Subject: Mixing valve for sinks

Hello,

We fit out washrooms in schools and care homes. We need a thermostatic mixing valve that sits under one sink and keeps its blended water at a set temperature when either supply changes. We expect to sell 4,000 a year, as trade equipment at a middle price.

Hot (left) and cold (right) come up on 1/2-14 NPT pipes, 127 mm apart within 1 mm. The blend leaves midway through the same thread, upward on most sinks and downward on some. The valve hangs on its pipes. Some sites add our bracket, which takes four No. 12-24 screws on a 38.1 mm square round the valve's front. Please stay within 175 mm wide, 110 mm deep, 125 mm high and 2 kg.

It is drinking water, with some grit, at up to 8.6 bar. Hot arrives at 49 to 82 °C, always at least 11 °C above the setting, and cold at 1 to 27 °C. The setting must cover 35 to 46 °C, leave the factory at 40.5 °C and be out of users' reach. We need 9 L/min for 1 bar lost across the valve. If either supply fails, the flow must drop to 1.9 L/min or less, even at full pressure. Hot must never cross into the cold line.

Fitters must be able to shut each supply at the valve with a screwdriver, and will put 5 N·m on it. Whatever guards the setting will see 25 N·m. The regulating works must come out from the front with the valve still on its pipes, using inch tools.

We will make it in our own non-ferrous foundry and machine shop. Two limits: our boring tools cannot leave a raised lip at the bottom of a deep bore, and our pipe threading needs a core hole of at least 18.6 mm.

Regards

## Design

## What the valve has to survive

Three cases size the works:

- **Normal running.** Hot and cold vary and the blend must hold.
- **Cold lost.** Hot at up to 82 °C and 8.6 bar must shut itself off.
- **Hot lost.** Cold at 8.6 bar must fall to 1.9 L/min.

The shell sees 8.6 bar (0.86 N/mm²) throughout.

## Choices weighed at the brief's limits

| Choice | Taken | Rejected, and why |
|---|---|---|
| Control | Wax element moving a piston | Pressure-balanced spool: it holds a ratio, not a temperature. 40.5 °C from 60 and 10 °C is 61% hot; if hot rises to 82 °C, the blend reaches 54 °C |
| Element to piston | Preloaded spring link | Solid rod: the rod can advance 4.0 mm from the set point, but the piston stops after 0.7 mm |
| Reaching 127 mm centres | Body, two elbows, two stop bodies | One casting fixes the centres better, but is 159 mm wide, must be set up on three bore axes, and one bad seat scraps it all |
| Shut-off and backflow | One poppet does both | A separate check body: its threaded socket alone adds 16.8 mm to 113 mm, over the 125 mm limit |

## Water path through one front-opening bore

The body has four ports. Hot runs down a duct on the left to a chamber behind a screwed-in liner. Cold fills a ring round the liner. The mixing chamber opens to both top and bottom ports, so the fitter plugs whichever is not wanted.

Everything that regulates sits in the liner or under the cap and comes out forwards. A baffle on the element's cage leaves only 16 mm² round its edge, against 83 mm² along the bulb, so most of the blend must pass the bulb.

## Metering: 0.9 mm from cold shut to hot shut

The element gives 0.13 mm per °C, so 0.9 mm of piston stroke is 7 °C from one supply shut to the other. At the set point the hot gap is 0.5 mm round a 7.5 mm seat (11.8 mm²) and the cold gap 0.4 mm along 31 mm of slot (12.4 mm²). At 1 bar, 24 mm² × 14 m/s × 0.65 is 13 L/min. Other losses should leave about 11.

The shop cannot leave a raised lip at the liner's floor, so a 9 mm rubber seal closes on a flat seat and laps it by 0.75 mm.

## Losing cold without crushing anything

To shut the hot seat, the link must overcome the return spring (25 N) and 8.6 bar on the 9 mm seal (55 N), 80 N in all. The overtravel spring is preloaded to 95 N: 22.7 N/mm × 4.2 mm. At 82 °C and the coldest setting it gives a further 3.3 mm of its 4 mm and reaches 170 N.

## Setting and its limits

A set screw pushes the cage. A web in the cap stops it 1.2 mm to the hot side and 1.3 mm to the cold side of the 40.5 °C position. An acorn nut covers it. The cage's O-ring is squeezed only 14%, so that the 24 N return spring can push the cage back when the screw is backed off.

## Stops that also check

Forward flow lifts a rubber-faced poppet at about 0.1 bar, and reverse flow seats it. Screwing the stem in pins it shut. A land round the seat takes the stem's force once the disc is squeezed by 0.4 mm. The stems lean up 15° towards the fitter.

## Materials and processes at 4,000 a year

Common casting and turning brasses contain lead, so the wetted body metal is phosphor bronze.

| Piece | Material | Process and what it asks |
|---|---|---|
| Body, elbows, stop bodies | Phosphor bronze | Sand cast with cores, then machined: 1.2° draft, fillets, machining stock. Milling from solid cannot follow the bent hot duct without extra drillings and plugs |
| Cap, acorn nut, stem nuts | Phosphor bronze | Turned from inch hexagon bar |
| Liner | Phosphor bronze | Turned, milled, bore honed: 4 mm of run-out behind the piston's guiding land |
| Piston | Stainless 316 | Turned, milled, ground, passivated: sharp metering edge |
| Cage, spring retainer, stems | Phosphor bronze | Turned; windows, flats or slots cut straight across |
| Poppets | Phosphor bronze | Turned |
| Plug | Phosphor bronze | Turned, socket broached: chip room below it |
| Springs | Stainless 304 | Coiled |
| Seal, discs | EPDM | Cut from sheet |

**Bought:** wax element with rod, set screw with nylon patch, seal screw, retaining ring, cone screens and O-rings. The thermal shut-off for the outlet pipe is still to be chosen.

## Order of assembly

1. Screw the seal to the piston. Load the overtravel spring and retainer, and fit the ring.
2. Screw the liner with its O-rings into the body. Drop in the return spring and piston.
3. Fit screw, cage and element to the cap, and screw the cap on.
4. Fit plug, elbows and stop bodies with sealant, and press in the screens.
5. Build each stem, spring and poppet into its nut, and screw the nut into its stop body.
6. Pressure test, prove the loss of each supply, test both ends of the setting, set 40.5 °C and fit the acorn nut.

## Check against the brief

| Target | Verdict |
|---|---|
| 175 × 110 × 125 mm, 2 kg | Met by the valve alone: 159 × 100 × 113 mm, about 1.8 kg. The thermal shut-off must sit in the outlet pipe, as a socket on the port would pass 125 mm |
| 127 ± 1 mm centres | Missed without selection. Each elbow stops at the nearest upright turn of its thread, up to 0.9 mm out per side, so elbows are picked to a gauge |
| 1/2-14 NPT | Missed in part. Taper and pitch are right, but the 18.6 mm core is 0.3 mm over the standard's drill. The low crests need sealant and would fail a crest gauge. Full crests need a hole reamed to the taper, from 18.3 mm at the mouth to 17.8 mm at the hand-tight depth, 8.1 mm in: may the ports be threaded outside your shop, or do you accept low ones? |
| Bracket, upward or downward outlet | Met: four No. 12-24 holes on the 38.1 mm square, and like ports at top and bottom |
| 8.6 bar | Met by calculation. The elbow's wall over its thread relief is 2.4 mm: 0.86 × 10.55 / 2.4 = 4 MPa, where the cast bronze yields at about 130. Each valve is pressure tested |
| Drinking water | Materials chosen for it; certification to be tested |
| Grit | To be tested. The 40 mesh screens pass grit under about 0.4 mm, which can reach the piston's fit; if it sticks, the gauze must be finer |
| Steady blend | To be tested. From supplies of 60 and 10 °C, the rated extremes of temperature shift it by an estimated 2 °C up or 1 °C down at equal pressures, and unequal pressures can add to that: how much drift do you allow? |
| 35 to 46 °C | To be tested. The extreme supplies need an estimated 1.0 to 1.1 mm each way. Tolerances may leave under 1% of valves about 0.4 °C short, so the final test must also cover both ends on those supplies, and a short valve must be rebuilt before it ships |
| Setting out of reach | Met: under the nut |
| 9 L/min at 1 bar | To be tested with the thermal shut-off fitted: about 11 estimated without it |
| Cold lost | To be tested. At the hottest stop the seal is tight (1.2 + 0.5 + 0.2) / 0.13 = 15 °C above 40.5, about 55 °C. A 46 °C setting has at least 57 °C hot |
| Hot lost, 1.9 L/min | To be tested. Piston play is 0.030 to 0.048 mm, and the loosest fit is estimated to just reach 1.9. That leaves no margin, so pistons must be matched to their bores for less play |
| No hot into cold | A check on each supply; tightness to be tested |
| 5 N·m on stops | Met: about 2.1 kN, 36 MPa in the stem and 55 MPa on the poppet's land. Opened as hard, the nut's 1.6 mm stop lip carries 34 MPa in shear. Bending governs, at up to about 130 MPa in the 3 mm poppet; hard-drawn bar, which the order must name, yields at about 250 |
| 25 N·m on the guard | Met: about 8.9 kN over 70 mm² of the cap's boss, 127 MPa, or about 140 with the twist, against the same 250 |
| Front service, inch tools | Met for taking out the regulating works: the cap takes a 1 1/2 in socket and the liner a 15/16 in one. Replacing the hot seal then needs a 2 mm key, and cleaning a screen means taking its stop off the pipe |
| Middle price | Not costed: castings, machining and bought pieces must be priced before release |

The model doesn't yet include the thermal shut-off, and its ports still have the 18.6 mm core, not the reamed taper.

**Weak spots still open:**

- **An element that loses its wax leaves hot open and cold shut.** Nothing here guards against that, and it could scald someone. Before release it needs a sample test, and the outlet pipe must get a separate thermal shut-off, proved with a failed element; its size, cost and share of the 1 bar have to be worked out.
- At the hottest stop the blend may reach about 49 °C, and about 51 °C on the hottest supplies. The installer must check it with a thermometer. A valve set to 46 °C can rise by the same 2 °C, so the shut-off must close at about 49 °C; a test must show that it stays open at 48.
- At the coldest stop, below the rated range, the piston laps the cold slots by only 0.1 mm. Tolerances can leave them up to 0.2 mm open with hot lost, which would pass about 10 L/min at 8.6 bar. The faces that set this stop must be held closer, or matched valve by valve.

design.py (build123d, millimetres) builds the pieces and their assembly, and ends with product, the parts list, where each made piece names the folder of its shop programs. Its other words: bodies: what moves as one, the first standing still; joins: how the copies of a body hold; joints: a tree, each at 0 in the pose drawn; after: joints that move first; holds_by: the pair that keeps a setting, or hand, or load; flexible: thin and springy; stops: copies that meet at the end of a range; followers: pushed along until they touch; springs: their two ends; order: each copy with the way it comes from, and how far; show: about six seconds of the product at work; stands: false if it is held, hung or bolted down; mounted: what a wall, door or bench holds; comes_out: pulls right out; yearly: how many are made in a year; spec: the ratings, loads, sizes and flows of such a product; tolerances: datums, sizes and fits that matter, by piece. Part 1 of 2:

FILE: design.py
"""Thermostatic mixing valve with two stop/check valves."""
from functools import cache
from math import cos, radians, sin, tan

from build123d import *


# Threads: (major diameter, pitch)
NPT = (21.1, 1.814)  # 1/2-14 NPT (ASME B1.20.1); ports and spigots are cut on the taper, and the ports drawn at their mouth's size
FLANGE_THREAD, ADJUST_THREAD = (5.49, 1.058), (7.94, 1.058)  # No. 12-24 UNC for a bracket's screws, and 5/16-24 UNF
CAP_THREAD = (35, 1.5)  # its core passes the liner's socket, 33 across
LINER_THREAD, NUT_THREAD, ACORN_THREAD, STEM_THREAD, SEAL_THREAD = (26, 1), (20, 1.5), (14, 1), (12, 1), (3, 0.5)
NPT_TIP, NPT_TAPER, NPT_HIGH, NPT_HAND = 20.6, 1 / 16, 1.34, 8.13  # the standard's crest at the pipe's end, taper, thread height (crest and root truncated 0.12, of its 0.06 to 0.14) and hand-tight length
NPT_IN, NPT_SHORT, NPT_DEEP = (NPT_HAND + turns * NPT[1] for turns in (1, 2, 3))  # turns past hand tight: as wedged; the thread between stop and elbow; the other threads
NPT_DRILL = 18.6  # 0.3 over the standard's tap drill, for the deepest thread that the lathe cuts; sealant fills the crests
NPT_RELIEF, NPT_CLEAR = 2, 3.2  # relief and drilled depth behind the thread

# O-rings: (bore, cord), greased; they are squeezed by a fifth in grooves 1.35 cords wide, the cage's by a seventh so that it slides
CAP_RING, CAGE_RING, COLLAR_RING, TAIL_RING, NUT_RING, STEM_RING = (32.5, 2), (12.5, 2), (24, 2), (20, 1.5), (18, 2), (9.5, 1.5)
SQUEEZED, SLIDING, GLAND_WIDE, LEAD = 0.8, 0.86, 1.35, (0.6, 1.5)  # LEAD: depth and length of a lead-in
EDGE, DRAFT, PAD = 0.4, 1.2, 1.6  # edge break; draft and machining stock of the castings

# Body: origin where the ports cross, valve axis along y
INLET_PITCH, AXIS_Z = 127, 75
FLANGE_W, FLANGE_R, FLANGE_T, FLANGE_EDGE, FLANGE_Y, HOLE_PITCH = 50.8, 6.35, 4.8, 1.2, -19.5, 38.1
PORT_D, PORT_OUT, PORT_CHAMFER, BLEND_R = 30.5, 38, 1.5, 2.5
HUB_D, HUB_Y, HUB_R, SHOULDER_Y, REAR_D, REAR_Y, REAR_R, CROWN = 47, 16.5, 6, 20, 35, 43, 4, 1
DUCT_X, DUCT_H = -31, 30  # the swelling that houses the hot duct
MIX_D, MIX_Y = 37, (-10, -2.5)  # mixing chamber
COLD_D, COLD_Y = (32, 28), (7.5, 15, 19, 23)  # cold chamber
HOT_D, HOT_Y = 28, (33, 39.5)  # hot chamber
HOT_DUCT = [(-19.5, 1), (-19.5, 16), (-17.5, 21), (-17.5, 33.5), (-5, 33.5), (-5, 39), (-26.5, 39), (-26.5, 16), (-25.8, 11), (-25.8, 1)]
COLD_DUCT = [(25.8, 0.5), (25.8, 8.5), (16, 14.5), (10, 14.5), (10, 8), (15.5, 8), (19.5, 4), (19.5, 0.5)]
HOT_DUCT_H, COLD_DUCT_H, DUCT_R, CORE_R = 20, 13, 2.4, 2
OUTLET_SLOT, OUTLET_REACH, SUMP_D, SUMP_Z = (15, 7.3), 23, 14.4, (17, 24.5)  # from the mixing chamber to the top and bottom ports
COLLAR_Y, TAIL_BORE = -1, 23  # seat and rear bore for the liner

# Elbow: origin where its axes cross, spigot toward +x
ELBOW_X, ELBOW_Z = 14, 13  # the bend's centre
NECK_D, LEG_D, BAND_D, BAND_H, ELBOW_DROP = 22.8, 26.4, 29.7, 4.5, 25
ELBOW_BORE, SPIGOT_BORE = (13.6, 15), 14
SPIGOT_END = INLET_PITCH / 2 - PORT_OUT + NPT_IN

# Stop body: origin on the inlet face; stations S run out along the stem from the flow axis
INLET_AF, INLET_H = 27.5, 8.8
BARREL = [(13.4, INLET_H), (15.25, 24), (11.3, 45.2)]
BONNET_Z, LEAN, BONNET_D, BONNET_S = 28.4, 15, 27.5, 18.8
ARROW_Z, ARROW_L, ARROW_W, ARROW_HEAD, ARROW_X = 19, 13, 1.8, 4, 15.8
STOP_TOP = AXIS_Z - ELBOW_DROP + NPT_IN
OUTLET_D, OUTLET_Z, INLET_FLOOR = 14, 37, NPT_DEEP + NPT_CLEAR
SEAT_S, SEAT_D, SEAT_T, SEAT_RECESS, CHAMBER_D, CHAMBER_S, THROAT_D, THROAT_Z = -2, 10.5, 3.5, 14.4, 21, (3.5, 9), 23, 33

# Stem nut, stem and check: +z points out along the stem
NUT_AF, NUT_H = 25.4, 7.4
NUT_SPIGOT, NUT_WEB, NUT_RELIEF = 9.3, 5.2, 2
STEM_D, STEM_OUT, STEM_SHUT, STEM_TRAVEL, SLOT_W, SLOT_DEEP = 10, 11.2, 6.4, 6.4, 1.5, 2.5
STEM_HEAD, STEM_BORE, STEM_DEEP, STEM_PLAY = 7, 5, 22, 0.1
DISC_D, DISC_HOLE, DISC_T = 13, 4.8, 2
POPPET_D, POPPET_T, STUD_D, BUTTON_D, BUTTON_T, PIN_D, PIN_L = 16, 3, 5, 6.6, 1.5, 4.9, 15
SCREEN_D, SCREEN_RIM, SCREEN_CONE, SCREEN_L, SCREEN_T = NPT_DRILL + 0.1, NPT_CLEAR - NPT_RELIEF, (14.4, 8), 8, 0.3  # in the inlet, ahead of the seat; its cone hangs in the pipe's bore
MESH_W, MESH_PITCH, MESH_ROUND = 3, 3.6, 8
FACE_S = BONNET_S + NUT_H
POPPET_S = SEAT_S + DISC_T
LAND_S = SEAT_S + SQUEEZED * DISC_T  # the poppet lands here, so the stem cannot crush the disc
STEM_L = FACE_S + STEM_SHUT - POPPET_S - POPPET_T
STEM_S = FACE_S + STEM_OUT - STEM_L
HEAD_Z = STEM_L - STEM_SHUT - STEM_TRAVEL - NUT_WEB

# Cap, acorn nut and the works behind them: +z points to the rear, the acorn nut's to the front
CAP_AF, CAP_D, CAP_H, CAP_NECK, CAP_BEVEL = 38.1, 41.8, 15.5, 3.5, 1.2
CAP_BOSS, CAP_SPIGOT, CAP_FLOOR, CAP_RECESS, GUIDE_D, BOSS_RELIEF = 12, 9, 4.9, 28, 16, (0.7, 2)
WEB_T, WEB_HOLE, WEB_RELIEF = 3, 5.3, 4.4  # the web stops the cage at the hottest setting and the screw at the coldest; the relief takes the tap's lead
ACORN_AF, ACORN_HEX, ACORN_H, DOME_R, DOME_FLAT, DOME_SPOT = 19.05, 9.7, 20.7, 9.2, 2.7, 0.3  # 3/4 in spanner
ACORN_DRILL, ACORN_TAPPED, ACORN_DEEP = 13, 13.5, 15.2
ADJUST_L, DOG_D, DOG_L, KEY_AF = 15.9, 5.1, 4, 3.97  # ASME B18.3 set screw for a 5/32 in key
HOTTER, COLDER = 1.2, 1.3  # the screw's travel from the setting drawn: 35 to 46 C on any rated supply; at the hottest stop the seal lands at 53 C
CAGE_D, CAGE_L, CAGE_LAND, CAGE_BORE, CAGE_BARS = 15.9, 20.5, 2, 14, 6
BAFFLE_D, CAGE_WINDOWS = 20, ((10.5, 14), (15.5, 19))  # the baffle between the windows fills the liner's nose, so the blend must run along the bulb
NEST_D, NEST_DEEP = 9.6, 13.3  # takes the bulb's tip and keeps the rod on the axis
BULB_D, BULB_L, CRIMP_D, CRIMP_L, RIM_D, RIM_T, STALK_D, STALK_L, ROD_D, ROD_L = 9.5, 13, 13.9, 1.5, 16, 3.5, 7, 14.5, 3.2, 18.8
WAX_STROKE = [-1.8, 2.7]  # the rod at 27 C and at 82 C, from where it is drawn, at 40.5 C
LINER_AF, LINER_HEX, LINER_HEX_D, COLLAR_D, COLLAR_T, LINER_SCREWED = 23.8, 6, 26.5, 30.5, 3.5, 8  # 15/16 in socket
LINER_D, LINER_L, LINER_END, TAIL_Z, NOSE_D, NOSE_L = 22.9, 53, 1.5, 43, 23, 5.5
MOUTH_D, MOUTH_L, BORE_D, BORE_L, WELL_D, HOT_SEAT_D = 20.5, 13.5, 19, 41, 17.6, 7.5
COLD_SLOT, SLOT_BARS = (23.3, 26.3), 13
HOT_GAP, COLD_GAP = 0.5, 0.4  # openings at the set temperature; 7 K takes the piston from one shut to the other
OVERTRAVEL = 4  # 82 C at the coldest setting takes 3.3 after the seal's squeeze
PISTON_D, CUP_L, CUP_D, CUP_DEEP, TAIL_D, POCKET_D, POCKET_DEEP = 18.97, 12.5, 16, 11, 13.8, 12, 24
PISTON_WINDOW, PISTON_BARS = (10.5, 25), 9
CLIP_D, CLIP_T, CLIP_W, CLIP_LUG, CLIP_EYE, CLIP_Z, CLIP_GROOVE = 16.8, 1, 2, 3.8, 1.7, 1.2, 1.1  # DIN 472 for a bore of 16
PLATE_D, PLATE_W, PLATE_T, SPIGOT_D, SOCKET_D, SOCKET_DEEP, SOCKET_LEAD = 15.8, 8, 1.5, 7, 3.4, 4, 1
TIP_ROOM = 1.5  # in the spigot's end, for the seal's screw
SEAL_D, SEAL_HOLE, SEAL_T = 9, 3.8, 1.5
SEAL_STUD, SEAL_CUP = 4, 12  # the screw seats on the stud; the cup holds the seal's rim and limits its squeeze
PLUG_OUT = 2.7
PLUG_AF, PLUG_SOCKET, PLUG_DEEP = 9.53, 6, 7.5  # 3/8 in key
CAP_Y = FLANGE_Y - CAP_H
CAGE_Y = CAP_Y + CAP_FLOOR + HOTTER
PIP_L = WEB_T + HOTTER + COLDER - DOG_L
COLLAR_Z = NOSE_L + LINER_HEX + COLLAR_T
LINER_Y = COLLAR_Y - COLLAR_Z
SEAT_Y = LINER_Y + LINER_L - LINER_END
PISTON_Y = LINER_Y + COLD_SLOT[0] + COLD_GAP
PISTON_L = SEAT_Y - HOT_GAP - SEAL_T - PISTON_Y
PISTON_END = PISTON_L + SQUEEZED * SEAL_T
PLATE_Y = PISTON_Y + CLIP_Z + CLIP_T
SPRING_Y = PLATE_Y + PLATE_T

# Springs: wire, outer diameter, active coils, free length, fitted length
RETURN_SPRING = (1.4, 17.2, 4, 26.5, SEAT_Y - PISTON_Y - CUP_L)  # 24 N
OVERTRAVEL_SPRING = (1.9, 11.6, 5.5, 24.5, PISTON_Y + POCKET_DEEP - SPRING_Y)  # 95 N; the return spring and 8.6 bar on the whole seal take 80
CHECK_SPRING = (0.4, 4.6, 10, 16, STEM_S + STEM_DEEP - POPPET_S - POPPET_T - PIN_L)  # lifts at 0.1 bar with the stop open


def gland(ring):
    """Depth of an O-ring's groove from the face that it seals on, and its width."""
    return SQUEEZED * ring[1], GLAND_WIDE * ring[1]


def core_r(thread):
    """Radius of the crests of a female thread."""
    return thread[0] / 2 - 0.54 * thread[1]


def point(d):
    """Length of a 118 degree drill's point."""
    return d / 2 / tan(radians(59))


def half_section(points, plane=Plane.XZ, rounded=0):
    """Half section through (radius, station) points, closed along the axis."""
    ends = [(0, z) for r, z in (points[-1], points[0]) if r]
    with BuildSketch(plane) as sketch:
        Polygon(*points, *ends, align=None)
        if rounded:
            fillet(sketch.vertices().filter_by(lambda v: v.X > 0), rounded)
    return sketch.sketch


def hexagon(across, z=0, turn=0):
    with BuildSketch(Plane.XY.offset(z)) as sketch:
        RegularPolygon(across / 2, 6, major_radius=False, rotation=turn)
    return sketch.sketch


def windows(bars, start, end):
    """Two cuts straight across a sleeve, which leave bars of that width."""
    with BuildSketch(Plane.XY.offset(start)) as sketch:
        Rectangle(2 * COLLAR_D, 2 * COLLAR_D)
        Rectangle(2 * COLLAR_D, bars, mode=Mode.SUBTRACT)
    extrude(sketch.sketch, end - start, mode=Mode.SUBTRACT)


def pipe_r(along):
    """Radius of the crests of a 1/2 NPT pipe, so far from its end."""
    return (NPT_TIP + along * NPT_TAPER) / 2


def pipe_port(deep=NPT_DEEP):
    """Half section of a 1/2 NPT port, from its face inward."""
    return [(NPT[0] / 2, 0), (NPT[0] / 2, -deep - NPT_RELIEF), (NPT_DRILL / 2, -deep - NPT_RELIEF), (NPT_DRILL / 2, -deep - NPT_CLEAR)]


def pipe_end(z, length=NPT_DEEP):
    """Half section of a 1/2 NPT spigot that ends at z."""
    return [(pipe_r(length), z - length), (pipe_r(NPT_HIGH), z - NPT_HIGH), (pipe_r(0) - NPT_HIGH, z)]


def thread_start(thread, z, way):
    """The chamfer, down to the root, at the end z of a male thread that runs on that way."""
    return [(thread[0] / 2 - 0.7 * thread[1], z), (thread[0] / 2, z + way * 0.7 * thread[1])][::way]


# ---- Castings
PORTS = [Rot(0, a, 0) * Pos(0, 0, PORT_OUT) for a in (0, 90, 180, 270)]  # outlet, cold, plugged, hot
HOLES = [(x * HOLE_PITCH / 2, z * HOLE_PITCH / 2) for x, z in ((1, 1), (-1, 1), (-1, -1), (1, -1))]
CAP_SEAT_R = CAP_RING[0] / 2 + gland(CAP_RING)[0]
LINER_NECK_R = LINER_THREAD[0] / 2 - 0.7 * LINER_THREAD[1]
COLLAR_SEAT_R = LINER_NECK_R + gland(COLLAR_RING)[0]
BODY_BORE = [  # (radius, y)
    (CAP_SEAT_R + EDGE, FLANGE_Y), (CAP_SEAT_R, FLANGE_Y + 2 * EDGE), (CAP_SEAT_R, FLANGE_Y + gland(CAP_RING)[1]),
    (CAP_THREAD[0] / 2, FLANGE_Y + gland(CAP_RING)[1]), (CAP_THREAD[0] / 2, MIX_Y[0] + CORE_R),
    (COLLAR_D / 2 + EDGE, MIX_Y[0] + CORE_R), (COLLAR_D / 2 + EDGE, COLLAR_Y),
    (COLLAR_SEAT_R + EDGE, COLLAR_Y), (COLLAR_SEAT_R, COLLAR_Y + 2 * EDGE), (COLLAR_SEAT_R, COLLAR_Y + gland(COLLAR_RING)[1]),
    (LINER_THREAD[0] / 2, COLLAR_Y + gland(COLLAR_RING)[1]), (LINER_THREAD[0] / 2, COLD_Y[0] + CORE_R),
    (core_r(LINER_THREAD), COLD_Y[0] + CORE_R), (core_r(LINER_THREAD), COLD_Y[3] - EDGE),
    (TAIL_BORE / 2, COLD_Y[3] + LEAD[1]), (TAIL_BORE / 2, HOT_Y[0] + CORE_R)]


@cache
def body_outside():
    """The body as the pattern forms it, parted at z = 0."""
    slope = tan(radians(DRAFT))
    with BuildPart() as body:
        with BuildSketch() as hub:
            Polygon((0, FLANGE_Y), (HUB_D / 2, FLANGE_Y), (HUB_D / 2, HUB_Y), (REAR_D / 2, SHOULDER_Y), (REAR_D / 2, REAR_Y), (0, REAR_Y + CROWN), align=None)
            for y, radius in ((HUB_Y, HUB_R), (SHOULDER_Y, BLEND_R), (REAR_Y, REAR_R)):
                fillet(hub.vertices().filter_by_position(Axis.Y, y - 0.01, y + 0.01), radius)
        revolve(axis=Axis.Y)
        Cylinder(PORT_D / 2, 2 * PORT_OUT, rotation=(0, 90, 0))
        revolve(half_section([(PORT_D / 2, -PORT_OUT), (PORT_D / 2 + PORT_OUT * slope, 0), (PORT_D / 2, PORT_OUT)]), Axis.Z)
        fillet(body.edges().filter_by(GeomType.BSPLINE), BLEND_R)
        add(duct([(0, 0), (0, REAR_Y), (DUCT_X, REAR_Y), (DUCT_X, 0)], DUCT_H, REAR_R + 2, REAR_R))
        with BuildPart() as flange:
            with Locations((0, FLANGE_Y + FLANGE_T, 0)):
                Box(FLANGE_W + FLANGE_W * slope / 2, FLANGE_T + PAD + 0.5, FLANGE_W / 2, align=(Align.CENTER, Align.MAX, Align.MIN))
            draft(flange.faces().group_by(Axis.Z)[1], Plane.XY, DRAFT)
            fillet(flange.edges().group_by(Axis.Z)[-1].sort_by(SortBy.LENGTH)[:2], FLANGE_R)
            fillet(flange.faces().sort_by(Axis.Y)[-1].edges().filter_by(lambda e: e.center().Z > 1), FLANGE_EDGE)
            mirror(about=Plane.XY)
    return body.part


def duct(plan, height, corner, edge):
    """A plan drawn up and down from the parting, with draft and round edges."""
    with BuildPart() as part:
        with BuildSketch() as sketch:
            Polygon(*plan, align=None)
            fillet(sketch.vertices(), corner)
        extrude(amount=height / 2, dir=(0, 0, 1))
        draft(part.faces().group_by(Axis.Z)[1], Plane.XY, DRAFT)
        fillet(part.edges().group_by(Axis.Z)[-1], edge)
        mirror(about=Plane.XY)
    return part.part


@cache
def body_rooms():
    """The cored chambers and ducts."""
    with BuildPart() as rooms:
        for room in ([(MIX_D / 2, y) for y in MIX_Y], [(HOT_D / 2, y) for y in HOT_Y], [(COLD_D[k // 2] / 2, y) for k, y in enumerate(COLD_Y)]):
            revolve(half_section(room, Plane.XY, CORE_R), Axis.Y)
        add(duct(HOT_DUCT, HOT_DUCT_H, DUCT_R, CORE_R))
        add(duct(COLD_DUCT, COLD_DUCT_H, DUCT_R, CORE_R))
        with BuildSketch():
            with Locations((0, sum(MIX_Y) / 2)):
                SlotOverall(*OUTLET_SLOT)
        extrude(amount=OUTLET_REACH, both=True, taper=DRAFT)
        sump = revolve(half_section([(SUMP_D / 2, z) for z in SUMP_Z], rounded=CORE_R), Axis.Z, mode=Mode.PRIVATE)
        with Locations([Pos(0, MIX_Y[1], 0) * Rot(0, a, 0) for a in (0, 180)]):
            add(sump)
    return rooms.part


def make_body():
    with BuildPart() as body:
        add(body_outside())
        split(bisect_by=Plane.XZ.offset(-FLANGE_Y), keep=Keep.BOTTOM)
        chamfer(body.edges().filter_by(GeomType.CIRCLE).filter_by(lambda e: max(abs(e.arc_center.X), e.arc_center.Z) > PORT_OUT - 0.1), PORT_CHAMFER)
        add(body_rooms(), mode=Mode.SUBTRACT)
        revolve(half_section(BODY_BORE, Plane.XY), Axis.Y, mode=Mode.SUBTRACT)
        for port in PORTS:
            revolve(port * half_section(pipe_port()), Axis.Z.located(port), mode=Mode.SUBTRACT)
        with BuildSketch(Plane.XZ.offset(-FLANGE_Y)):
            with Locations(HOLES):
                Circle(FLANGE_THREAD[0] / 2)
        extrude(amount=-2 * FLANGE_T, mode=Mode.SUBTRACT)
    return body.part


def bend(neck, leg):
    """The elbow's bend and leg, which swell from one diameter to the other."""
    with BuildPart() as part:
        for a in map(radians, range(0, 91, 15)):
            centre = (ELBOW_X * (1 - sin(a)), 0, ELBOW_Z * (cos(a) - 1))
            with BuildSketch(Plane(centre, x_dir=(0, 1, 0), z_dir=(-cos(a), 0, -sin(a)))):
                Circle((neck + (leg - neck) * sin(a)) / 2)
        loft()
        extrude(part.faces().filter_by(Plane.XY)[0], ELBOW_DROP - ELBOW_Z - BAND_H / 2, dir=(0, 0, -1))
    return part.part


ALONG_X = Plane(origin=(0, 0, 0), x_dir=(0, 0, -1), z_dir=(0, -1, 0))  # radius down, stations along x
ELBOW_SPIGOT = [(NECK_D / 2 - 0.15, ELBOW_X), *pipe_end(SPIGOT_END)]
ELBOW_BAND = [(0, BAND_H - ELBOW_DROP + 1), (BAND_D / 2, BAND_H - ELBOW_DROP), (BAND_D / 2, -ELBOW_DROP)]


def make_elbow():
    with BuildPart() as elbow:
        add(bend(NECK_D, LEG_D))
        revolve(half_section(ELBOW_SPIGOT, ALONG_X), Axis.X)
        revolve(half_section(ELBOW_BAND), Axis.Z)
        add(bend(*ELBOW_BORE), mode=Mode.SUBTRACT)
        revolve(half_section([(SPIGOT_BORE / 2, x) for x in (ELBOW_X, SPIGOT_END)], ALONG_X), Axis.X, mode=Mode.SUBTRACT)
        revolve(half_section([(r, -ELBOW_DROP - z) for r, z in pipe_port(NPT_SHORT)]), Axis.Z, mode=Mode.SUBTRACT)
    return elbow.part


BONNET = Pos(0, 0, BONNET_Z) * Rot(90 - LEAN, 0, 0)
NUT_SEAT_R = NUT_RING[0] / 2 + gland(NUT_RING)[0]
NUT_DRILL = NUT_THREAD[0] - NUT_THREAD[1]
BONNET_BORE = [  # (radius, S)
    (NUT_SEAT_R + EDGE, BONNET_S), (NUT_SEAT_R, BONNET_S - EDGE), (NUT_SEAT_R, BONNET_S - gland(NUT_RING)[1]),
    (NUT_THREAD[0] / 2, BONNET_S - gland(NUT_RING)[1]), (NUT_THREAD[0] / 2, CHAMBER_S[1] - CORE_R), (NUT_DRILL / 2, CHAMBER_S[1] - CORE_R),
    (NUT_DRILL / 2, LAND_S), (SEAT_RECESS / 2, LAND_S), (SEAT_RECESS / 2, SEAT_S), (SEAT_D / 2, SEAT_S), (SEAT_D / 2, SEAT_S - SEAT_T - 0.5)]


def on_bonnet(points, rounded=0, mode=Mode.ADD):
    revolve(BONNET * half_section(points, rounded=rounded), Axis.Z.located(BONNET), mode=mode)

@cache
def stop_outside():
    """The stop body as the pattern forms it, parted at x = 0."""
    with BuildPart() as stop:
        extrude(hexagon(INLET_AF, turn=30), INLET_H)
        with BuildSketch(Plane.XZ):
            with BuildLine():
                ThreePointArc(*BARREL)
                Polyline(BARREL[2], (0, BARREL[2][1]), (0, INLET_H), BARREL[0])
            make_face()
        revolve(axis=Axis.Z)
        on_bonnet([(BONNET_D / 2, 0), (BONNET_D / 2, BONNET_S)])
        with BuildSketch(Plane.YZ.offset(ARROW_X)):  # flow arrows
            neck, tip = ARROW_Z + ARROW_L - ARROW_HEAD, ARROW_Z + ARROW_L
            half = [(ARROW_W / 2, ARROW_Z), (ARROW_W / 2, neck), (ARROW_HEAD / 2, neck)]
            Polygon(*half, (0, tip), *[(-y, z) for y, z in half[::-1]], align=None)
        arrow = extrude(amount=-2, taper=-3 * DRAFT)
        mirror(arrow, Plane.YZ)
    return stop.part

@cache
def stop_rooms():
    """The cored throat under the seat, the chamber over it and the outlet."""
    with BuildPart() as rooms:
        revolve(half_section([(NPT_DRILL / 2 - PAD - CORE_R, INLET_FLOOR - 4), (THROAT_D / 2, INLET_FLOOR + 4), (THROAT_D / 2, THROAT_Z)], rounded=CORE_R), Axis.Z)
        split(bisect_by=Plane(BONNET).offset(SEAT_S - SEAT_T), keep=Keep.BOTTOM)
        on_bonnet([(CHAMBER_D / 2, s) for s in CHAMBER_S], CORE_R)
        with BuildPart() as outlet:
            revolve(half_section([(OUTLET_D / 2, BONNET_Z), (OUTLET_D / 2, STOP_TOP)]), Axis.Z)
            split(bisect_by=Plane((0, 0, OUTLET_Z), z_dir=(0, -1, 1)))
            fillet(outlet.edges().filter_by(GeomType.ELLIPSE), CORE_R)
    return rooms.part


STOP_SPIGOT = pipe_end(STOP_TOP, STOP_TOP - BARREL[2][1])


def make_stop_body():
    with BuildPart() as stop:
        add(stop_outside())
        revolve(half_section(STOP_SPIGOT), Axis.Z)
        add(stop_rooms(), mode=Mode.SUBTRACT)
        revolve(half_section([(r, -z) for r, z in pipe_port()]), Axis.Z, mode=Mode.SUBTRACT)
        on_bonnet(BONNET_BORE, mode=Mode.SUBTRACT)
    return stop.part


# ---- Turned pieces: half sections as (radius, z), z rising
def turned(outside, inside=None, *grooves):
    revolve(half_section(outside), Axis.Z)
    if inside:
        revolve(half_section(inside), Axis.Z, mode=Mode.SUBTRACT)
    for corners in grooves:
        with BuildSketch(Plane.XZ) as cut:
            Polygon(*corners, align=None)
        revolve(cut.sketch, Axis.Z, mode=Mode.SUBTRACT)


def groove(r, z, deep, wide):
    """A groove that starts at z in a face of radius r; a negative depth goes outward."""
    return [(r, z), (r - deep, z), (r - deep, z + wide), (r, z + wide)]


CAP_END = CAP_H + CAP_SPIGOT
CAP_R = CAP_AF / 2 - 0.1
CAP_FRONT = [*thread_start(ACORN_THREAD, -CAP_BOSS, 1), (ACORN_THREAD[0] / 2, 0), (CAP_R, 0), (CAP_D / 2, CAP_BEVEL)]
CAP_BACK = [(CAP_D / 2, CAP_H - CAP_NECK - CAP_BEVEL), (CAP_R, CAP_H - CAP_NECK), (CAP_R, CAP_H), (CAP_THREAD[0] / 2, CAP_H), *thread_start(CAP_THREAD, CAP_END, -1)]
CAP_RELIEF = groove(ACORN_THREAD[0] / 2, -BOSS_RELIEF[1], *BOSS_RELIEF)
CAP_GROOVE = groove(CAP_THREAD[0] / 2, CAP_H, (CAP_THREAD[0] - CAP_RING[0]) / 2, gland(CAP_RING)[1])
WEB_Z = CAP_FLOOR - WEB_T
CAP_UNDERCUT = groove(ADJUST_THREAD[0] / 2, WEB_Z - WEB_RELIEF, -EDGE / 2, WEB_RELIEF)
CAP_SCREW = [(ADJUST_THREAD[0] / 2, -CAP_BOSS), (ADJUST_THREAD[0] / 2, WEB_Z), (WEB_HOLE / 2, WEB_Z), (WEB_HOLE / 2, CAP_FLOOR)]
CAP_GUIDE = [
    (GUIDE_D / 2, CAP_FLOOR), (GUIDE_D / 2, CAP_H - LEAD[1]), (GUIDE_D / 2 + LEAD[0], CAP_H),
    (CAP_RECESS / 2, CAP_H), (CAP_RECESS / 2, CAP_END - 1), (CAP_RECESS / 2 + 1, CAP_END)]


def make_cap():
    with BuildPart() as cap:
        turned(CAP_FRONT + CAP_BACK, CAP_SCREW + CAP_GUIDE, CAP_RELIEF, CAP_GROOVE, CAP_UNDERCUT)
        extrude(hexagon(CAP_AF), CAP_END, both=True, mode=Mode.INTERSECT)
    return cap.part


DOME_Z = ACORN_H - (DOME_R ** 2 - DOME_FLAT ** 2 / 4) ** 0.5
ACORN_INSIDE = [(ACORN_THREAD[0] / 2 + EDGE, 0), (ACORN_THREAD[0] / 2, EDGE), (ACORN_THREAD[0] / 2, ACORN_TAPPED), (ACORN_DRILL / 2, ACORN_TAPPED),
                (ACORN_DRILL / 2, ACORN_DEEP), (0, ACORN_DEEP + point(ACORN_DRILL))]


def make_acorn_nut():
    with BuildPart() as nut:
        extrude(hexagon(ACORN_AF), ACORN_HEX)
        with BuildSketch(Plane.XZ):
            with BuildLine():
                Polyline((DOME_FLAT / 2, ACORN_H), (0, ACORN_H), (0, ACORN_HEX), (DOME_R, ACORN_HEX), (DOME_R, DOME_Z))
                RadiusArc((DOME_R, DOME_Z), (DOME_FLAT / 2, ACORN_H), -DOME_R)
            make_face()
        revolve(axis=Axis.Z)
        revolve(half_section(ACORN_INSIDE), Axis.Z, mode=Mode.SUBTRACT)
        with Locations((0, 0, ACORN_H)):
            Hole(DOME_FLAT / 2, DOME_SPOT)
    return nut.part


BAFFLE_Z = CAGE_WINDOWS[0][1], CAGE_WINDOWS[1][0]
CAGE_FRONT = [(DOG_D / 2, -PIP_L), (DOG_D / 2, 0), (CAGE_D / 2 - EDGE, 0), (CAGE_D / 2, EDGE), (CAGE_D / 2, BAFFLE_Z[0]), (BAFFLE_D / 2, BAFFLE_Z[0])]
CAGE_BACK = [(BAFFLE_D / 2, BAFFLE_Z[1] - EDGE), (BAFFLE_D / 2 - EDGE, BAFFLE_Z[1]), (CAGE_D / 2, BAFFLE_Z[1]), (CAGE_D / 2, CAGE_L)]
CAGE_GROOVE = groove(GUIDE_D / 2, CAGE_LAND, SLIDING * CAGE_RING[1], gland(CAGE_RING)[1])
CAGE_INSIDE = [(NEST_D / 2, CAGE_L - NEST_DEEP), (NEST_D / 2, CAGE_WINDOWS[0][0]), (CAGE_BORE / 2, CAGE_WINDOWS[0][0]), (CAGE_BORE / 2, CAGE_L)]


def make_cage():
    with BuildPart() as cage:
        turned(CAGE_FRONT + CAGE_BACK, CAGE_INSIDE, CAGE_GROOVE)
        for window in CAGE_WINDOWS:
            windows(CAGE_BARS, *window)
    return cage.part


HEX_END = NOSE_L + LINER_HEX
LINER_FRONT = [(NOSE_D / 2, 0), (NOSE_D / 2, NOSE_L), (LINER_HEX_D / 2, NOSE_L + 2 * EDGE), (LINER_HEX_D / 2, HEX_END), (COLLAR_D / 2, HEX_END)]
LINER_BACK = [(COLLAR_D / 2, COLLAR_Z), (LINER_THREAD[0] / 2, COLLAR_Z), *thread_start(LINER_THREAD, COLLAR_Z + LINER_SCREWED, -1),
              (LINER_D / 2, COLLAR_Z + LINER_SCREWED), (LINER_D / 2, LINER_L - LEAD[1]), (LINER_D / 2 - LEAD[0], LINER_L)]
COLLAR_GROOVE = groove(LINER_THREAD[0] / 2, COLLAR_Z, LINER_THREAD[0] / 2 - LINER_NECK_R, gland(COLLAR_RING)[1])
TAIL_GROOVE = groove(TAIL_BORE / 2, TAIL_Z, *gland(TAIL_RING))
LINER_INSIDE = [
    (MOUTH_D / 2 + EDGE, 0), (MOUTH_D / 2, EDGE), (MOUTH_D / 2, MOUTH_L), (BORE_D / 2, MOUTH_L + 2), (BORE_D / 2, BORE_L), (WELL_D / 2, BORE_L + 1),
    (WELL_D / 2, LINER_L - LINER_END), (HOT_SEAT_D / 2, LINER_L - LINER_END), (HOT_SEAT_D / 2, LINER_L)]


def make_liner():
    with BuildPart() as liner:
        turned(LINER_FRONT + LINER_BACK, LINER_INSIDE, COLLAR_GROOVE, TAIL_GROOVE)
        with BuildSketch():
            Circle(COLLAR_D)
            RegularPolygon(LINER_AF / 2, 6, major_radius=False, mode=Mode.SUBTRACT)
        extrude(amount=HEX_END, mode=Mode.SUBTRACT)
        windows(SLOT_BARS, *COLD_SLOT)
    return liner.part


PISTON_OUTSIDE = [(PISTON_D / 2, 0), (PISTON_D / 2, CUP_L - EDGE), (PISTON_D / 2 - EDGE, CUP_L), (TAIL_D / 2, CUP_L), (TAIL_D / 2, POCKET_DEEP + EDGE),
                  (SEAL_CUP / 2, PISTON_WINDOW[1]), (SEAL_CUP / 2, PISTON_END)]
PISTON_INSIDE = [(CUP_D / 2, 0), (CUP_D / 2, CUP_DEEP), (POCKET_D / 2, CUP_DEEP), (POCKET_D / 2, POCKET_DEEP), (SEAL_THREAD[0] / 2, POCKET_DEEP), (SEAL_THREAD[0] / 2, PISTON_END)]
PISTON_GROOVE = groove(CUP_D / 2, CLIP_Z, (CUP_D - CLIP_D) / 2, CLIP_GROOVE)
SEAL_GROOVE = groove(SEAL_D / 2, PISTON_L, (SEAL_D - SEAL_STUD) / 2, SEAL_T)


def make_piston():
    with BuildPart() as piston:
        turned(PISTON_OUTSIDE, PISTON_INSIDE, PISTON_GROOVE, SEAL_GROOVE)
        windows(PISTON_BARS, *PISTON_WINDOW)
    return piston.part


RETAINER_L = PLATE_T + OVERTRAVEL_SPRING[4] - OVERTRAVEL
RETAINER_OUTSIDE = [(PLATE_D / 2, 0), (PLATE_D / 2, PLATE_T), (SPIGOT_D / 2, PLATE_T), (SPIGOT_D / 2, RETAINER_L - EDGE), (SPIGOT_D / 2 - EDGE, RETAINER_L)]


def make_spring_retainer():
    with BuildPart() as retainer:
        turned(RETAINER_OUTSIDE, [(SOCKET_D / 2 + SOCKET_LEAD, 0), (SOCKET_D / 2, SOCKET_LEAD), (SOCKET_D / 2, SOCKET_DEEP)])
        with Locations((0, 0, RETAINER_L)):
            Hole(SOCKET_D / 2, TIP_ROOM)
        windows(PLATE_W, 0, PLATE_T)
    return retainer.part


SHANK_R = (STEM_D - STEM_PLAY) / 2
STOP_Z = NUT_H - NUT_WEB
GLAND_Z = STOP_Z + (NUT_WEB - gland(STEM_RING)[1]) / 2
NUT_OUTSIDE = [*thread_start(NUT_THREAD, -NUT_SPIGOT, 1), (NUT_THREAD[0] / 2, 0), (BONNET_D / 2, 0), (BONNET_D / 2, NUT_H)]
NUT_INSIDE = [(STEM_THREAD[0] / 2, -NUT_SPIGOT), (STEM_THREAD[0] / 2, STOP_Z), (STEM_D / 2, STOP_Z), (STEM_D / 2, NUT_H)]
NUT_GROOVE = groove(NUT_THREAD[0] / 2, -gland(NUT_RING)[1], (NUT_THREAD[0] - NUT_RING[0]) / 2, gland(NUT_RING)[1])
NUT_UNDERCUT = groove(STEM_THREAD[0] / 2, STOP_Z - NUT_RELIEF, -EDGE / 2, NUT_RELIEF)
STEM_GROOVE = groove(SHANK_R, GLAND_Z, -gland(STEM_RING)[0], gland(STEM_RING)[1])


def make_stem_nut():
    with BuildPart() as nut:
        turned(NUT_OUTSIDE, NUT_INSIDE, NUT_GROOVE, NUT_UNDERCUT, STEM_GROOVE)
        extrude(hexagon(NUT_AF), NUT_SPIGOT, both=True, mode=Mode.INTERSECT)
    return nut.part


STEM_OUTSIDE = [(SHANK_R - EDGE, 0), (SHANK_R, EDGE), (SHANK_R, HEAD_Z - STEM_HEAD), *thread_start(STEM_THREAD, HEAD_Z - STEM_HEAD, 1),
                (STEM_THREAD[0] / 2, HEAD_Z), (SHANK_R, HEAD_Z), (SHANK_R, STEM_L - 1.5 * EDGE), (SHANK_R - EDGE, STEM_L)]


def make_stem():
    with BuildPart() as stem:
        turned(STEM_OUTSIDE, [(STEM_BORE / 2, 0), (STEM_BORE / 2, STEM_DEEP)])
        with Locations((0, 0, STEM_L)):
            Box(2 * STEM_D, SLOT_W, 2 * SLOT_DEEP, mode=Mode.SUBTRACT)
    return stem.part


POPPET_BUTTON = [(STUD_D / 2 - EDGE, -DISC_T - BUTTON_T), (BUTTON_D / 2, -DISC_T - EDGE), (BUTTON_D / 2, 0), (POPPET_D / 2, 0)]
POPPET_PIN = [(POPPET_D / 2, POPPET_T), (PIN_D / 2, POPPET_T), (PIN_D / 2, POPPET_T + PIN_L - EDGE / 2), ((PIN_D - EDGE) / 2, POPPET_T + PIN_L)]
POPPET_GROOVE = groove(BUTTON_D / 2, -DISC_T, (BUTTON_D - STUD_D) / 2, DISC_T)


def make_poppet():
    with BuildPart() as poppet:
        turned(POPPET_BUTTON + POPPET_PIN, None, POPPET_GROOVE)
    return poppet.part


PLUG_L = PLUG_OUT + NPT_IN
PLUG_OUTSIDE = [(pipe_r(PLUG_L) - EDGE, 0), *pipe_end(PLUG_L, PLUG_L - EDGE)]


def make_plug():
    with BuildPart() as plug:
        turned(PLUG_OUTSIDE, [(PLUG_AF / 2 - 0.01, 0), (PLUG_AF / 2 - 0.01, PLUG_DEEP)])
        extrude(hexagon(PLUG_AF), PLUG_SOCKET, mode=Mode.SUBTRACT)
    return plug.part


# ---- Rubber and springs
def ring(outer, inner, length):
    with BuildPart() as part:
        with BuildSketch():
            Circle(outer / 2)
            Circle(inner / 2, mode=Mode.SUBTRACT)
        extrude(amount=length)
    return part.part


def coil(wire, outer, coils, free, fitted):
    return ring(outer, outer - 2 * wire, fitted)  # the room that the coils take


def make_seal():
    return ring(SEAL_D, SEAL_HOLE, SEAL_T)


def make_disc():
    return ring(DISC_D, DISC_HOLE, DISC_T)


def make_return_spring():
    return coil(*RETURN_SPRING)


def make_overtravel_spring():
    return coil(*OVERTRAVEL_SPRING)


def make_check_spring():
    return coil(*CHECK_SPRING)


# ---- Bought pieces
def make_screen():
    rim, (wide, narrow) = SCREEN_D / 2, (d / 2 for d in SCREEN_CONE)
    with BuildPart() as screen:
        turned([(narrow, -SCREEN_L), (wide, 0), (rim, 0), (rim, SCREEN_RIM)],
               [(narrow - SCREEN_T, SCREEN_T - SCREEN_L), (wide - SCREEN_T, SCREEN_T), (rim - SCREEN_T, SCREEN_T), (rim - SCREEN_T, SCREEN_RIM)])
        with Locations([(0, 0, (k * MESH_PITCH - SCREEN_L) / 2) for k in (-1, 1)]):
            with PolarLocations((wide + narrow) / 2, MESH_ROUND):
                Box(wide - narrow, MESH_W, MESH_W, mode=Mode.SUBTRACT)  # the gauze is drawn coarse
    return screen.part


def make_o_ring(bore, cord):
    with BuildPart() as part:
        Torus((bore + cord) / 2, cord / 2)
    return part.part


def make_thermostat():  # the rod's bore ends on the wax, which is not drawn and gives way as it cools
    with BuildPart() as capsule:
        turned([(BULB_D / 2 - EDGE, -BULB_L), (BULB_D / 2, EDGE - BULB_L), (BULB_D / 2, -CRIMP_L), (CRIMP_D / 2, -CRIMP_L), (CRIMP_D / 2, 0), (RIM_D / 2, 0), (RIM_D / 2, RIM_T - 1),
                (RIM_D / 2 - 1, RIM_T), (STALK_D / 2, RIM_T), (STALK_D / 2, STALK_L)], [(ROD_D / 2 + 0.03, RIM_T), (ROD_D / 2 + 0.03, STALK_L)])
    return capsule.part


def make_thermostat_rod():
    with BuildPart() as rod:
        turned([(ROD_D / 2, -ROD_L), (ROD_D / 2, 0)])
    return rod.part


def make_adjusting_screw():
    with BuildPart() as screw:
        turned([(ADJUST_THREAD[0] / 2, -ADJUST_L), *thread_start(ADJUST_THREAD, -DOG_L, -1), (DOG_D / 2, -DOG_L), (DOG_D / 2, 0)])
        extrude(hexagon(KEY_AF, -ADJUST_L), 5, mode=Mode.SUBTRACT)
    return screw.part


def make_seal_screw():
    with BuildPart() as screw:  # ISO 7380 M3 x 4
        turned([*thread_start(SEAL_THREAD, -4, 1), (1.5, 0), (2.85, 0), (2.85, 0.3), (2.3, 1), (1.3, 1.65)])
        extrude(hexagon(2, 1.65), -1.1, mode=Mode.SUBTRACT)
    return screw.part


def make_retaining_ring():
    with BuildPart() as clip:
        with BuildSketch():
            Circle(CLIP_D / 2)
            with Locations((0, CLIP_W / 4)):
                Circle(CLIP_D / 2 - 0.75 * CLIP_W, mode=Mode.SUBTRACT)
            with PolarLocations((CLIP_D - CLIP_LUG) / 2, 2, 55, 70, endpoint=True):
                Circle(CLIP_LUG / 2 - 0.1)
                Circle(CLIP_EYE / 2, mode=Mode.SUBTRACT)
            with Locations((0, CLIP_D / 2)):
                Rectangle(4, 6, mode=Mode.SUBTRACT)
        extrude(amount=CLIP_T)
    return clip.part


# ---- Places
SIDES = {"hot": -INLET_PITCH / 2, "cold": INLET_PITCH / 2}
REAR, FRONT, OUT = [0, 1, 0], [0, -1, 0], [0, -cos(radians(LEAN)), sin(radians(LEAN))]


def on_axis(y):
    return Pos(0, y, AXIS_Z) * Rot(-90, 0, 0)


def on_stem(x, s):
    return Pos(x, 0, 0) * BONNET * Pos(0, 0, s)


def middle(start, ring):
    return start + gland(ring)[1] / 2

if __name__ == "__main__":
    elbow, stop_body, stem_nut, stem, poppet = make_elbow(), make_stop_body(), make_stem_nut(), make_stem(), make_poppet()
    assembly = Compound(children=[
        Pos(0, 0, AXIS_Z) * make_body(),  # Body-1
        Pos(SIDES["hot"], 0, AXIS_Z) * elbow,  # Elbow-1
        Pos(SIDES["cold"], 0, AXIS_Z) * Rot(0, 0, 180) * elbow,  # Elbow-2
        Pos(0, 0, AXIS_Z - PORT_OUT - PLUG_OUT) * make_plug(),  # Plug-1
        on_axis(CAP_Y) * Rot(0, 0, 30) * make_cap(),  # Cap-1
        on_axis(CAP_Y) * Rot(180, 0, 30) * make_acorn_nut(),  # Acorn nut-1
        on_axis(CAGE_Y - PIP_L) * make_adjusting_screw(),  # Adjusting screw-1
        on_axis(CAGE_Y) * make_cage(),  # Cage-1
        on_axis(CAGE_Y + CAGE_L) * make_thermostat(),  # Thermostat-1
        on_axis(PLATE_Y + SOCKET_DEEP) * make_thermostat_rod(),  # Thermostat rod-1
        on_axis(LINER_Y) * make_liner(),  # Liner-1
        on_axis(PISTON_Y) * make_piston(),  # Piston-1
        on_axis(PLATE_Y - CLIP_T) * make_retaining_ring(),  # Retaining ring-1
        on_axis(PLATE_Y) * make_spring_retainer(),  # Spring retainer-1
        on_axis(SPRING_Y) * make_overtravel_spring(),  # Overtravel spring-1
        on_axis(PISTON_Y + CUP_L) * make_return_spring(),  # Return spring-1
        on_axis(PISTON_Y + PISTON_L) * make_seal(),  # Seal-1
        on_axis(PISTON_Y + PISTON_END) * make_seal_screw(),  # Seal screw-1
        on_axis(middle(FLANGE_Y, CAP_RING)) * make_o_ring(*CAP_RING),  # Cap O-ring-1
        on_axis(middle(CAGE_Y + CAGE_LAND, CAGE_RING)) * make_o_ring(*CAGE_RING),  # Cage O-ring-1
        on_axis(middle(COLLAR_Y, COLLAR_RING)) * make_o_ring(*COLLAR_RING),  # Front liner O-ring-1
        on_axis(middle(LINER_Y + TAIL_Z, TAIL_RING)) * make_o_ring(*TAIL_RING),  # Rear liner O-ring-1
        *[Pos(x, 0, 0) * stop_body for x in SIDES.values()],  # Stop body
        *[on_stem(x, BONNET_S) * stem_nut for x in SIDES.values()],  # Stem nut
        *[on_stem(x, STEM_S) * stem for x in SIDES.values()],  # Stem
        *[on_stem(x, POPPET_S) * poppet for x in SIDES.values()],  # Poppet
        *[on_stem(x, SEAT_S) * make_disc() for x in SIDES.values()],  # Disc
        *[on_stem(x, POPPET_S + POPPET_T + PIN_L) * make_check_spring() for x in SIDES.values()],  # Check spring
        *[Pos(x, 0, INLET_FLOOR - SCREEN_RIM) * make_screen() for x in SIDES.values()],  # Screen
        *[on_stem(x, middle(BONNET_S - gland(NUT_RING)[1], NUT_RING)) * make_o_ring(*NUT_RING) for x in SIDES.values()],  # Nut O-ring
        *[on_stem(x, middle(BONNET_S + GLAND_Z, STEM_RING)) * make_o_ring(*STEM_RING) for x in SIDES.values()],  # Stem O-ring
    ])


def at(place):
    return list(place.position)


def thread(size, start, end, male=False, place=Pos()):
    return {"male": male, "d": size[0], "pitch": size[1], "from": at(place * Pos(0, 0, start)), "to": at(place * Pos(0, 0, end))}


def made(name, material, finish, *threads):
    return {name: {"folder": name.lower().replace(" ", "_"), "material": material, "finish": finish, **({"threads": list(threads)} if threads else {})}}


def held(name, seat, rounds, faces=(), place=Pos()):
    """Tolerances. The seat and the faces, held to it within 0.05, are (radius, z); rounds are (radius, z, grade, Ra), and the first is the second datum."""
    def spot(r, z, *_):
        return at(place * Pos(r, 0, z))
    features = [{"at": spot(r, z), "size": grade, "ra": ra} for r, z, grade, ra in rounds] + [{"at": spot(*face), "place": 0.05} for face in faces]
    return {name: {"general": "ISO 2768-mK", "datums": [spot(*seat), spot(*rounds[0])], "features": features}}


def root(corners, grade):
    """The floor of an O-ring's groove, as a round that is held."""
    return corners[1][0], (corners[1][1] + corners[2][1]) / 2, grade, 1.6


def o_ring(name, size):
    return {name: {"bought": "ORING {}x{}".format(*size), "material": RUBBER, "finish": "black rubber"}}


BRONZE = "phosphor bronze"
STAINLESS, WIRE, RUBBER = "stainless steel 316", "stainless steel 304", "rubber EPDM"
WAX = "wax thermostat element, stroke from 27 C: 2.5 mm at 46 C, 4 at 57 C, 4.5 at 82 C"
TO_Y = Rot(-90, 0, 0)
STOPS = [(k, side, x) for k, (side, x) in enumerate(SIDES.items(), 1)]
SHUT, OPEN = (360 * (out - STEM_OUT) / STEM_THREAD[1] for out in (STEM_SHUT, STEM_SHUT + STEM_TRAVEL))
BAR_RATED = 8.6  # 125 psi
ACORN_OFF = 360 * 2 * CAP_BOSS / ACORN_THREAD[1]
UNSCREWED, HOTTEST, COLDEST = (360 * mm / ADJUST_THREAD[1] for mm in (CAP_Y - CAP_BOSS - CAGE_Y + PIP_L, -HOTTER, COLDER))

product = {
    "name": "Thermostatic mixing valve",
    "yearly": 4000,
    "pieces": {
        **made("Body", BRONZE, "bronze", *[thread(NPT, 0, -NPT_DEEP, place=p) for p in PORTS],
               *[thread(FLANGE_THREAD, 0, FLANGE_T, place=Pos(x, FLANGE_Y, z) * TO_Y) for x, z in HOLES],
               thread(CAP_THREAD, FLANGE_Y + gland(CAP_RING)[1], MIX_Y[0], place=TO_Y), thread(LINER_THREAD, COLLAR_Y + gland(COLLAR_RING)[1], COLD_Y[0], place=TO_Y)),
        **made("Elbow", BRONZE, "bronze", thread(NPT, SPIGOT_END, SPIGOT_END - NPT_DEEP, True, Rot(0, 90, 0)), thread(NPT, -ELBOW_DROP, NPT_SHORT - ELBOW_DROP)),
        **made("Stop body", BRONZE, "bronze", thread(NPT, 0, NPT_DEEP), thread(NPT, STOP_TOP, STOP_TOP - NPT_SHORT, True),
               thread(NUT_THREAD, BONNET_S - gland(NUT_RING)[1], CHAMBER_S[1], place=BONNET)),
        **made("Plug", BRONZE, "bronze", thread(NPT, PLUG_L, 0, True)),
        **made("Cap", BRONZE, "bronze", thread(ACORN_THREAD, -CAP_BOSS, -BOSS_RELIEF[1], True), thread(ADJUST_THREAD, -CAP_BOSS, WEB_Z - WEB_RELIEF),
               thread(CAP_THREAD, CAP_END, CAP_H + gland(CAP_RING)[1], True)),
        **made("Acorn nut", BRONZE, "bronze", thread(ACORN_THREAD, 0, ACORN_TAPPED)),
        **made("Cage", BRONZE, "bronze"),
        **made("Liner", BRONZE, "bronze", thread(LINER_THREAD, COLLAR_Z + LINER_SCREWED, COLLAR_Z + gland(COLLAR_RING)[1], True)),
        **made("Piston", STAINLESS, "stainless steel", thread(SEAL_THREAD, PISTON_END, POCKET_DEEP)),
        **made("Spring retainer", BRONZE, "bronze"),
        **made("Stem nut", BRONZE, "bronze", thread(NUT_THREAD, -NUT_SPIGOT, -gland(NUT_RING)[1], True), thread(STEM_THREAD, -NUT_SPIGOT, STOP_Z - NUT_RELIEF)),
        **made("Stem", BRONZE, "bronze", thread(STEM_THREAD, HEAD_Z - STEM_HEAD, HEAD_Z, True)),
        **made("Poppet", BRONZE, "bronze"),
        **made("Seal", RUBBER, "black rubber"),
        **made("Disc", RUBBER, "black rubber"),
        **made("Return spring", WIRE, "stainless steel"),
        **made("Overtravel spring", WIRE, "stainless steel"),
        **made("Check spring", WIRE, "stainless steel"),
        "Thermostat": {"bought": WAX, "material": "copper", "finish": "copper", "grams": 14},
        "Thermostat rod": {"bought": WAX, "material": WIRE, "finish": "stainless steel", "grams": 1},
        "Adjusting screw": {"bought": "socket set screw 5/16-24 UNF x 5/8, full dog point, nylon locking patch, stainless", "material": WIRE, "finish": "stainless steel", "grams": 4,
                            "threads": [thread(ADJUST_THREAD, -ADJUST_L, -DOG_L, True)]},
        "Seal screw": {"bought": "button head screw M3 x 4, A4", "material": STAINLESS, "finish": "stainless steel", "grams": 0.5, "threads": [thread(SEAL_THREAD, 0, -4, True)]},
        "Retaining ring": {"bought": "internal circlip DIN 472 16 x 1, stainless", "material": "stainless spring steel 301", "finish": "stainless steel", "flexible": True},
        "Screen": {"bought": "cone strainer for a 1/2 in port, 40 mesh stainless gauze with a sprung rim", "material": WIRE, "finish": "stainless steel", "grams": 0.5},
        **o_ring("Cap O-ring", CAP_RING), **o_ring("Cage O-ring", CAGE_RING), **o_ring("Front liner O-ring", COLLAR_RING),
        **o_ring("Rear liner O-ring", TAIL_RING), **o_ring("Nut O-ring", NUT_RING), **o_ring("Stem O-ring", STEM_RING),
    },
    "bodies": {
        "frame": ["Body-1"], "acorn nut": ["Acorn nut-1"], "screw": ["Adjusting screw-1"],
        "cage": ["Cage-1", "Cage O-ring-1", "Thermostat-1"], "rod": ["Thermostat rod-1"], "retainer": ["Spring retainer-1"],
        "piston": ["Piston-1", "Retaining ring-1", "Seal-1", "Seal screw-1"],
        **{f"{side} stem": [f"Stem-{k}"] for k, side, x in STOPS},
        **{f"{side} poppet": [f"Poppet-{k}", f"Disc-{k}"] for k, side, x in STOPS},
    },
    "joins": [  # the pipe threads wedge on their taper; they and the seal's screw also take an anaerobic compound
        ["Plug-1", "Body-1", "glue"], ["Seal screw-1", "Piston-1", "glue"],
        *[[f"Elbow-{k}", other, "glue"] for k, side, x in STOPS for other in ("Body-1", f"Stop body-{k}")],
        *[[f"Screen-{k}", f"Stop body-{k}", "press"] for k, side, x in STOPS],
    ],
    "joints": [
        {"name": "cover", "type": "screw", "on": "frame", "moves": "acorn nut", "at": at(on_axis(CAP_Y)), "axis": FRONT, "pitch": ACORN_THREAD[1], "range": [0, ACORN_OFF], "comes_out": True},
        {"name": "setting", "type": "screw", "on": "frame", "moves": "screw", "at": at(on_axis(CAP_Y)), "axis": REAR, "pitch": ADJUST_THREAD[1], "range": [UNSCREWED, COLDEST],
         "after": {"cover": ACORN_OFF}, "comes_out": True, "holds_by": ["Adjusting screw-1", "Cap-1"]},  # by its nylon patch, which is not drawn
        {"name": "cage", "type": "slide", "on": "frame", "moves": "cage", "at": at(on_axis(CAGE_Y)), "axis": REAR, "range": [-HOTTER, COLDER]},
        {"name": "wax", "type": "slide", "on": "cage", "moves": "rod", "at": at(on_axis(0)), "axis": REAR, "range": WAX_STROKE, "holds_by": "load"},
        {"name": "piston", "type": "slide", "on": "frame", "moves": "piston", "at": at(on_axis(PISTON_Y)), "axis": REAR, "range": [WAX_STROKE[0] - HOTTER, HOT_GAP]},
        {"name": "overtravel", "type": "slide", "on": "piston", "moves": "retainer", "at": at(on_axis(PLATE_Y)), "axis": REAR, "range": [0, OVERTRAVEL]},
        *[{"name": f"{side} stop", "type": "screw", "on": "frame", "moves": f"{side} stem", "at": at(on_stem(x, FACE_S)), "axis": OUT, "pitch": STEM_THREAD[1], "range": [SHUT, OPEN],
           "holds_by": [f"Stem O-ring-{k}", f"Stem-{k}"]} for k, side, x in STOPS],
        *[{"name": f"{side} check", "type": "slide", "on": "frame", "moves": f"{side} poppet", "at": at(on_stem(x, POPPET_S)), "axis": OUT, "range": [0, STEM_TRAVEL],
           "after": {f"{side} stop": OPEN}, "holds_by": "load"} for k, side, x in STOPS],
    ],
    "followers": [
        {"joint": "cage", "between": ["Cage-1", "Adjusting screw-1"], "toward": -1},
        {"joint": "piston", "between": ["Spring retainer-1", "Thermostat rod-1"], "toward": -1},
        {"joint": "overtravel", "between": ["Spring retainer-1", "Thermostat rod-1"], "toward": -1},
    ],
    "stops": [
        {"joint": "cover", "at": 0, "between": ["Acorn nut-1", "Cap-1"]},
        {"joint": "piston", "at": HOT_GAP, "between": ["Seal-1", "Liner-1"]},  # first touch; the seal is tight 0.2 further on, and its cup lands at 0.3
        {"joint": "setting", "at": COLDEST, "between": ["Adjusting screw-1", "Cap-1"]},
        {"joint": "cage", "at": -HOTTER, "between": ["Cage-1", "Cap-1"]},
        {"joint": "overtravel", "at": 0, "between": ["Spring retainer-1", "Retaining ring-1"]},
        {"joint": "overtravel", "at": OVERTRAVEL, "between": ["Spring retainer-1", "Piston-1"]},
        *[stop for k, side, x in STOPS for stop in (
            {"joint": f"{side} stop", "at": SHUT, "between": [f"Stem-{k}", f"Poppet-{k}"]},  # first touch; 0.4 turn more squeezes the disc and lands the poppet
            {"joint": f"{side} stop", "at": OPEN, "between": [f"Stem-{k}", f"Stem nut-{k}"]},
            {"joint": f"{side} check", "at": 0, "between": [f"Disc-{k}", f"Stop body-{k}"]},
            {"joint": f"{side} check", "at": STEM_TRAVEL, "between": [f"Poppet-{k}", f"Stem-{k}"]})],
    ],
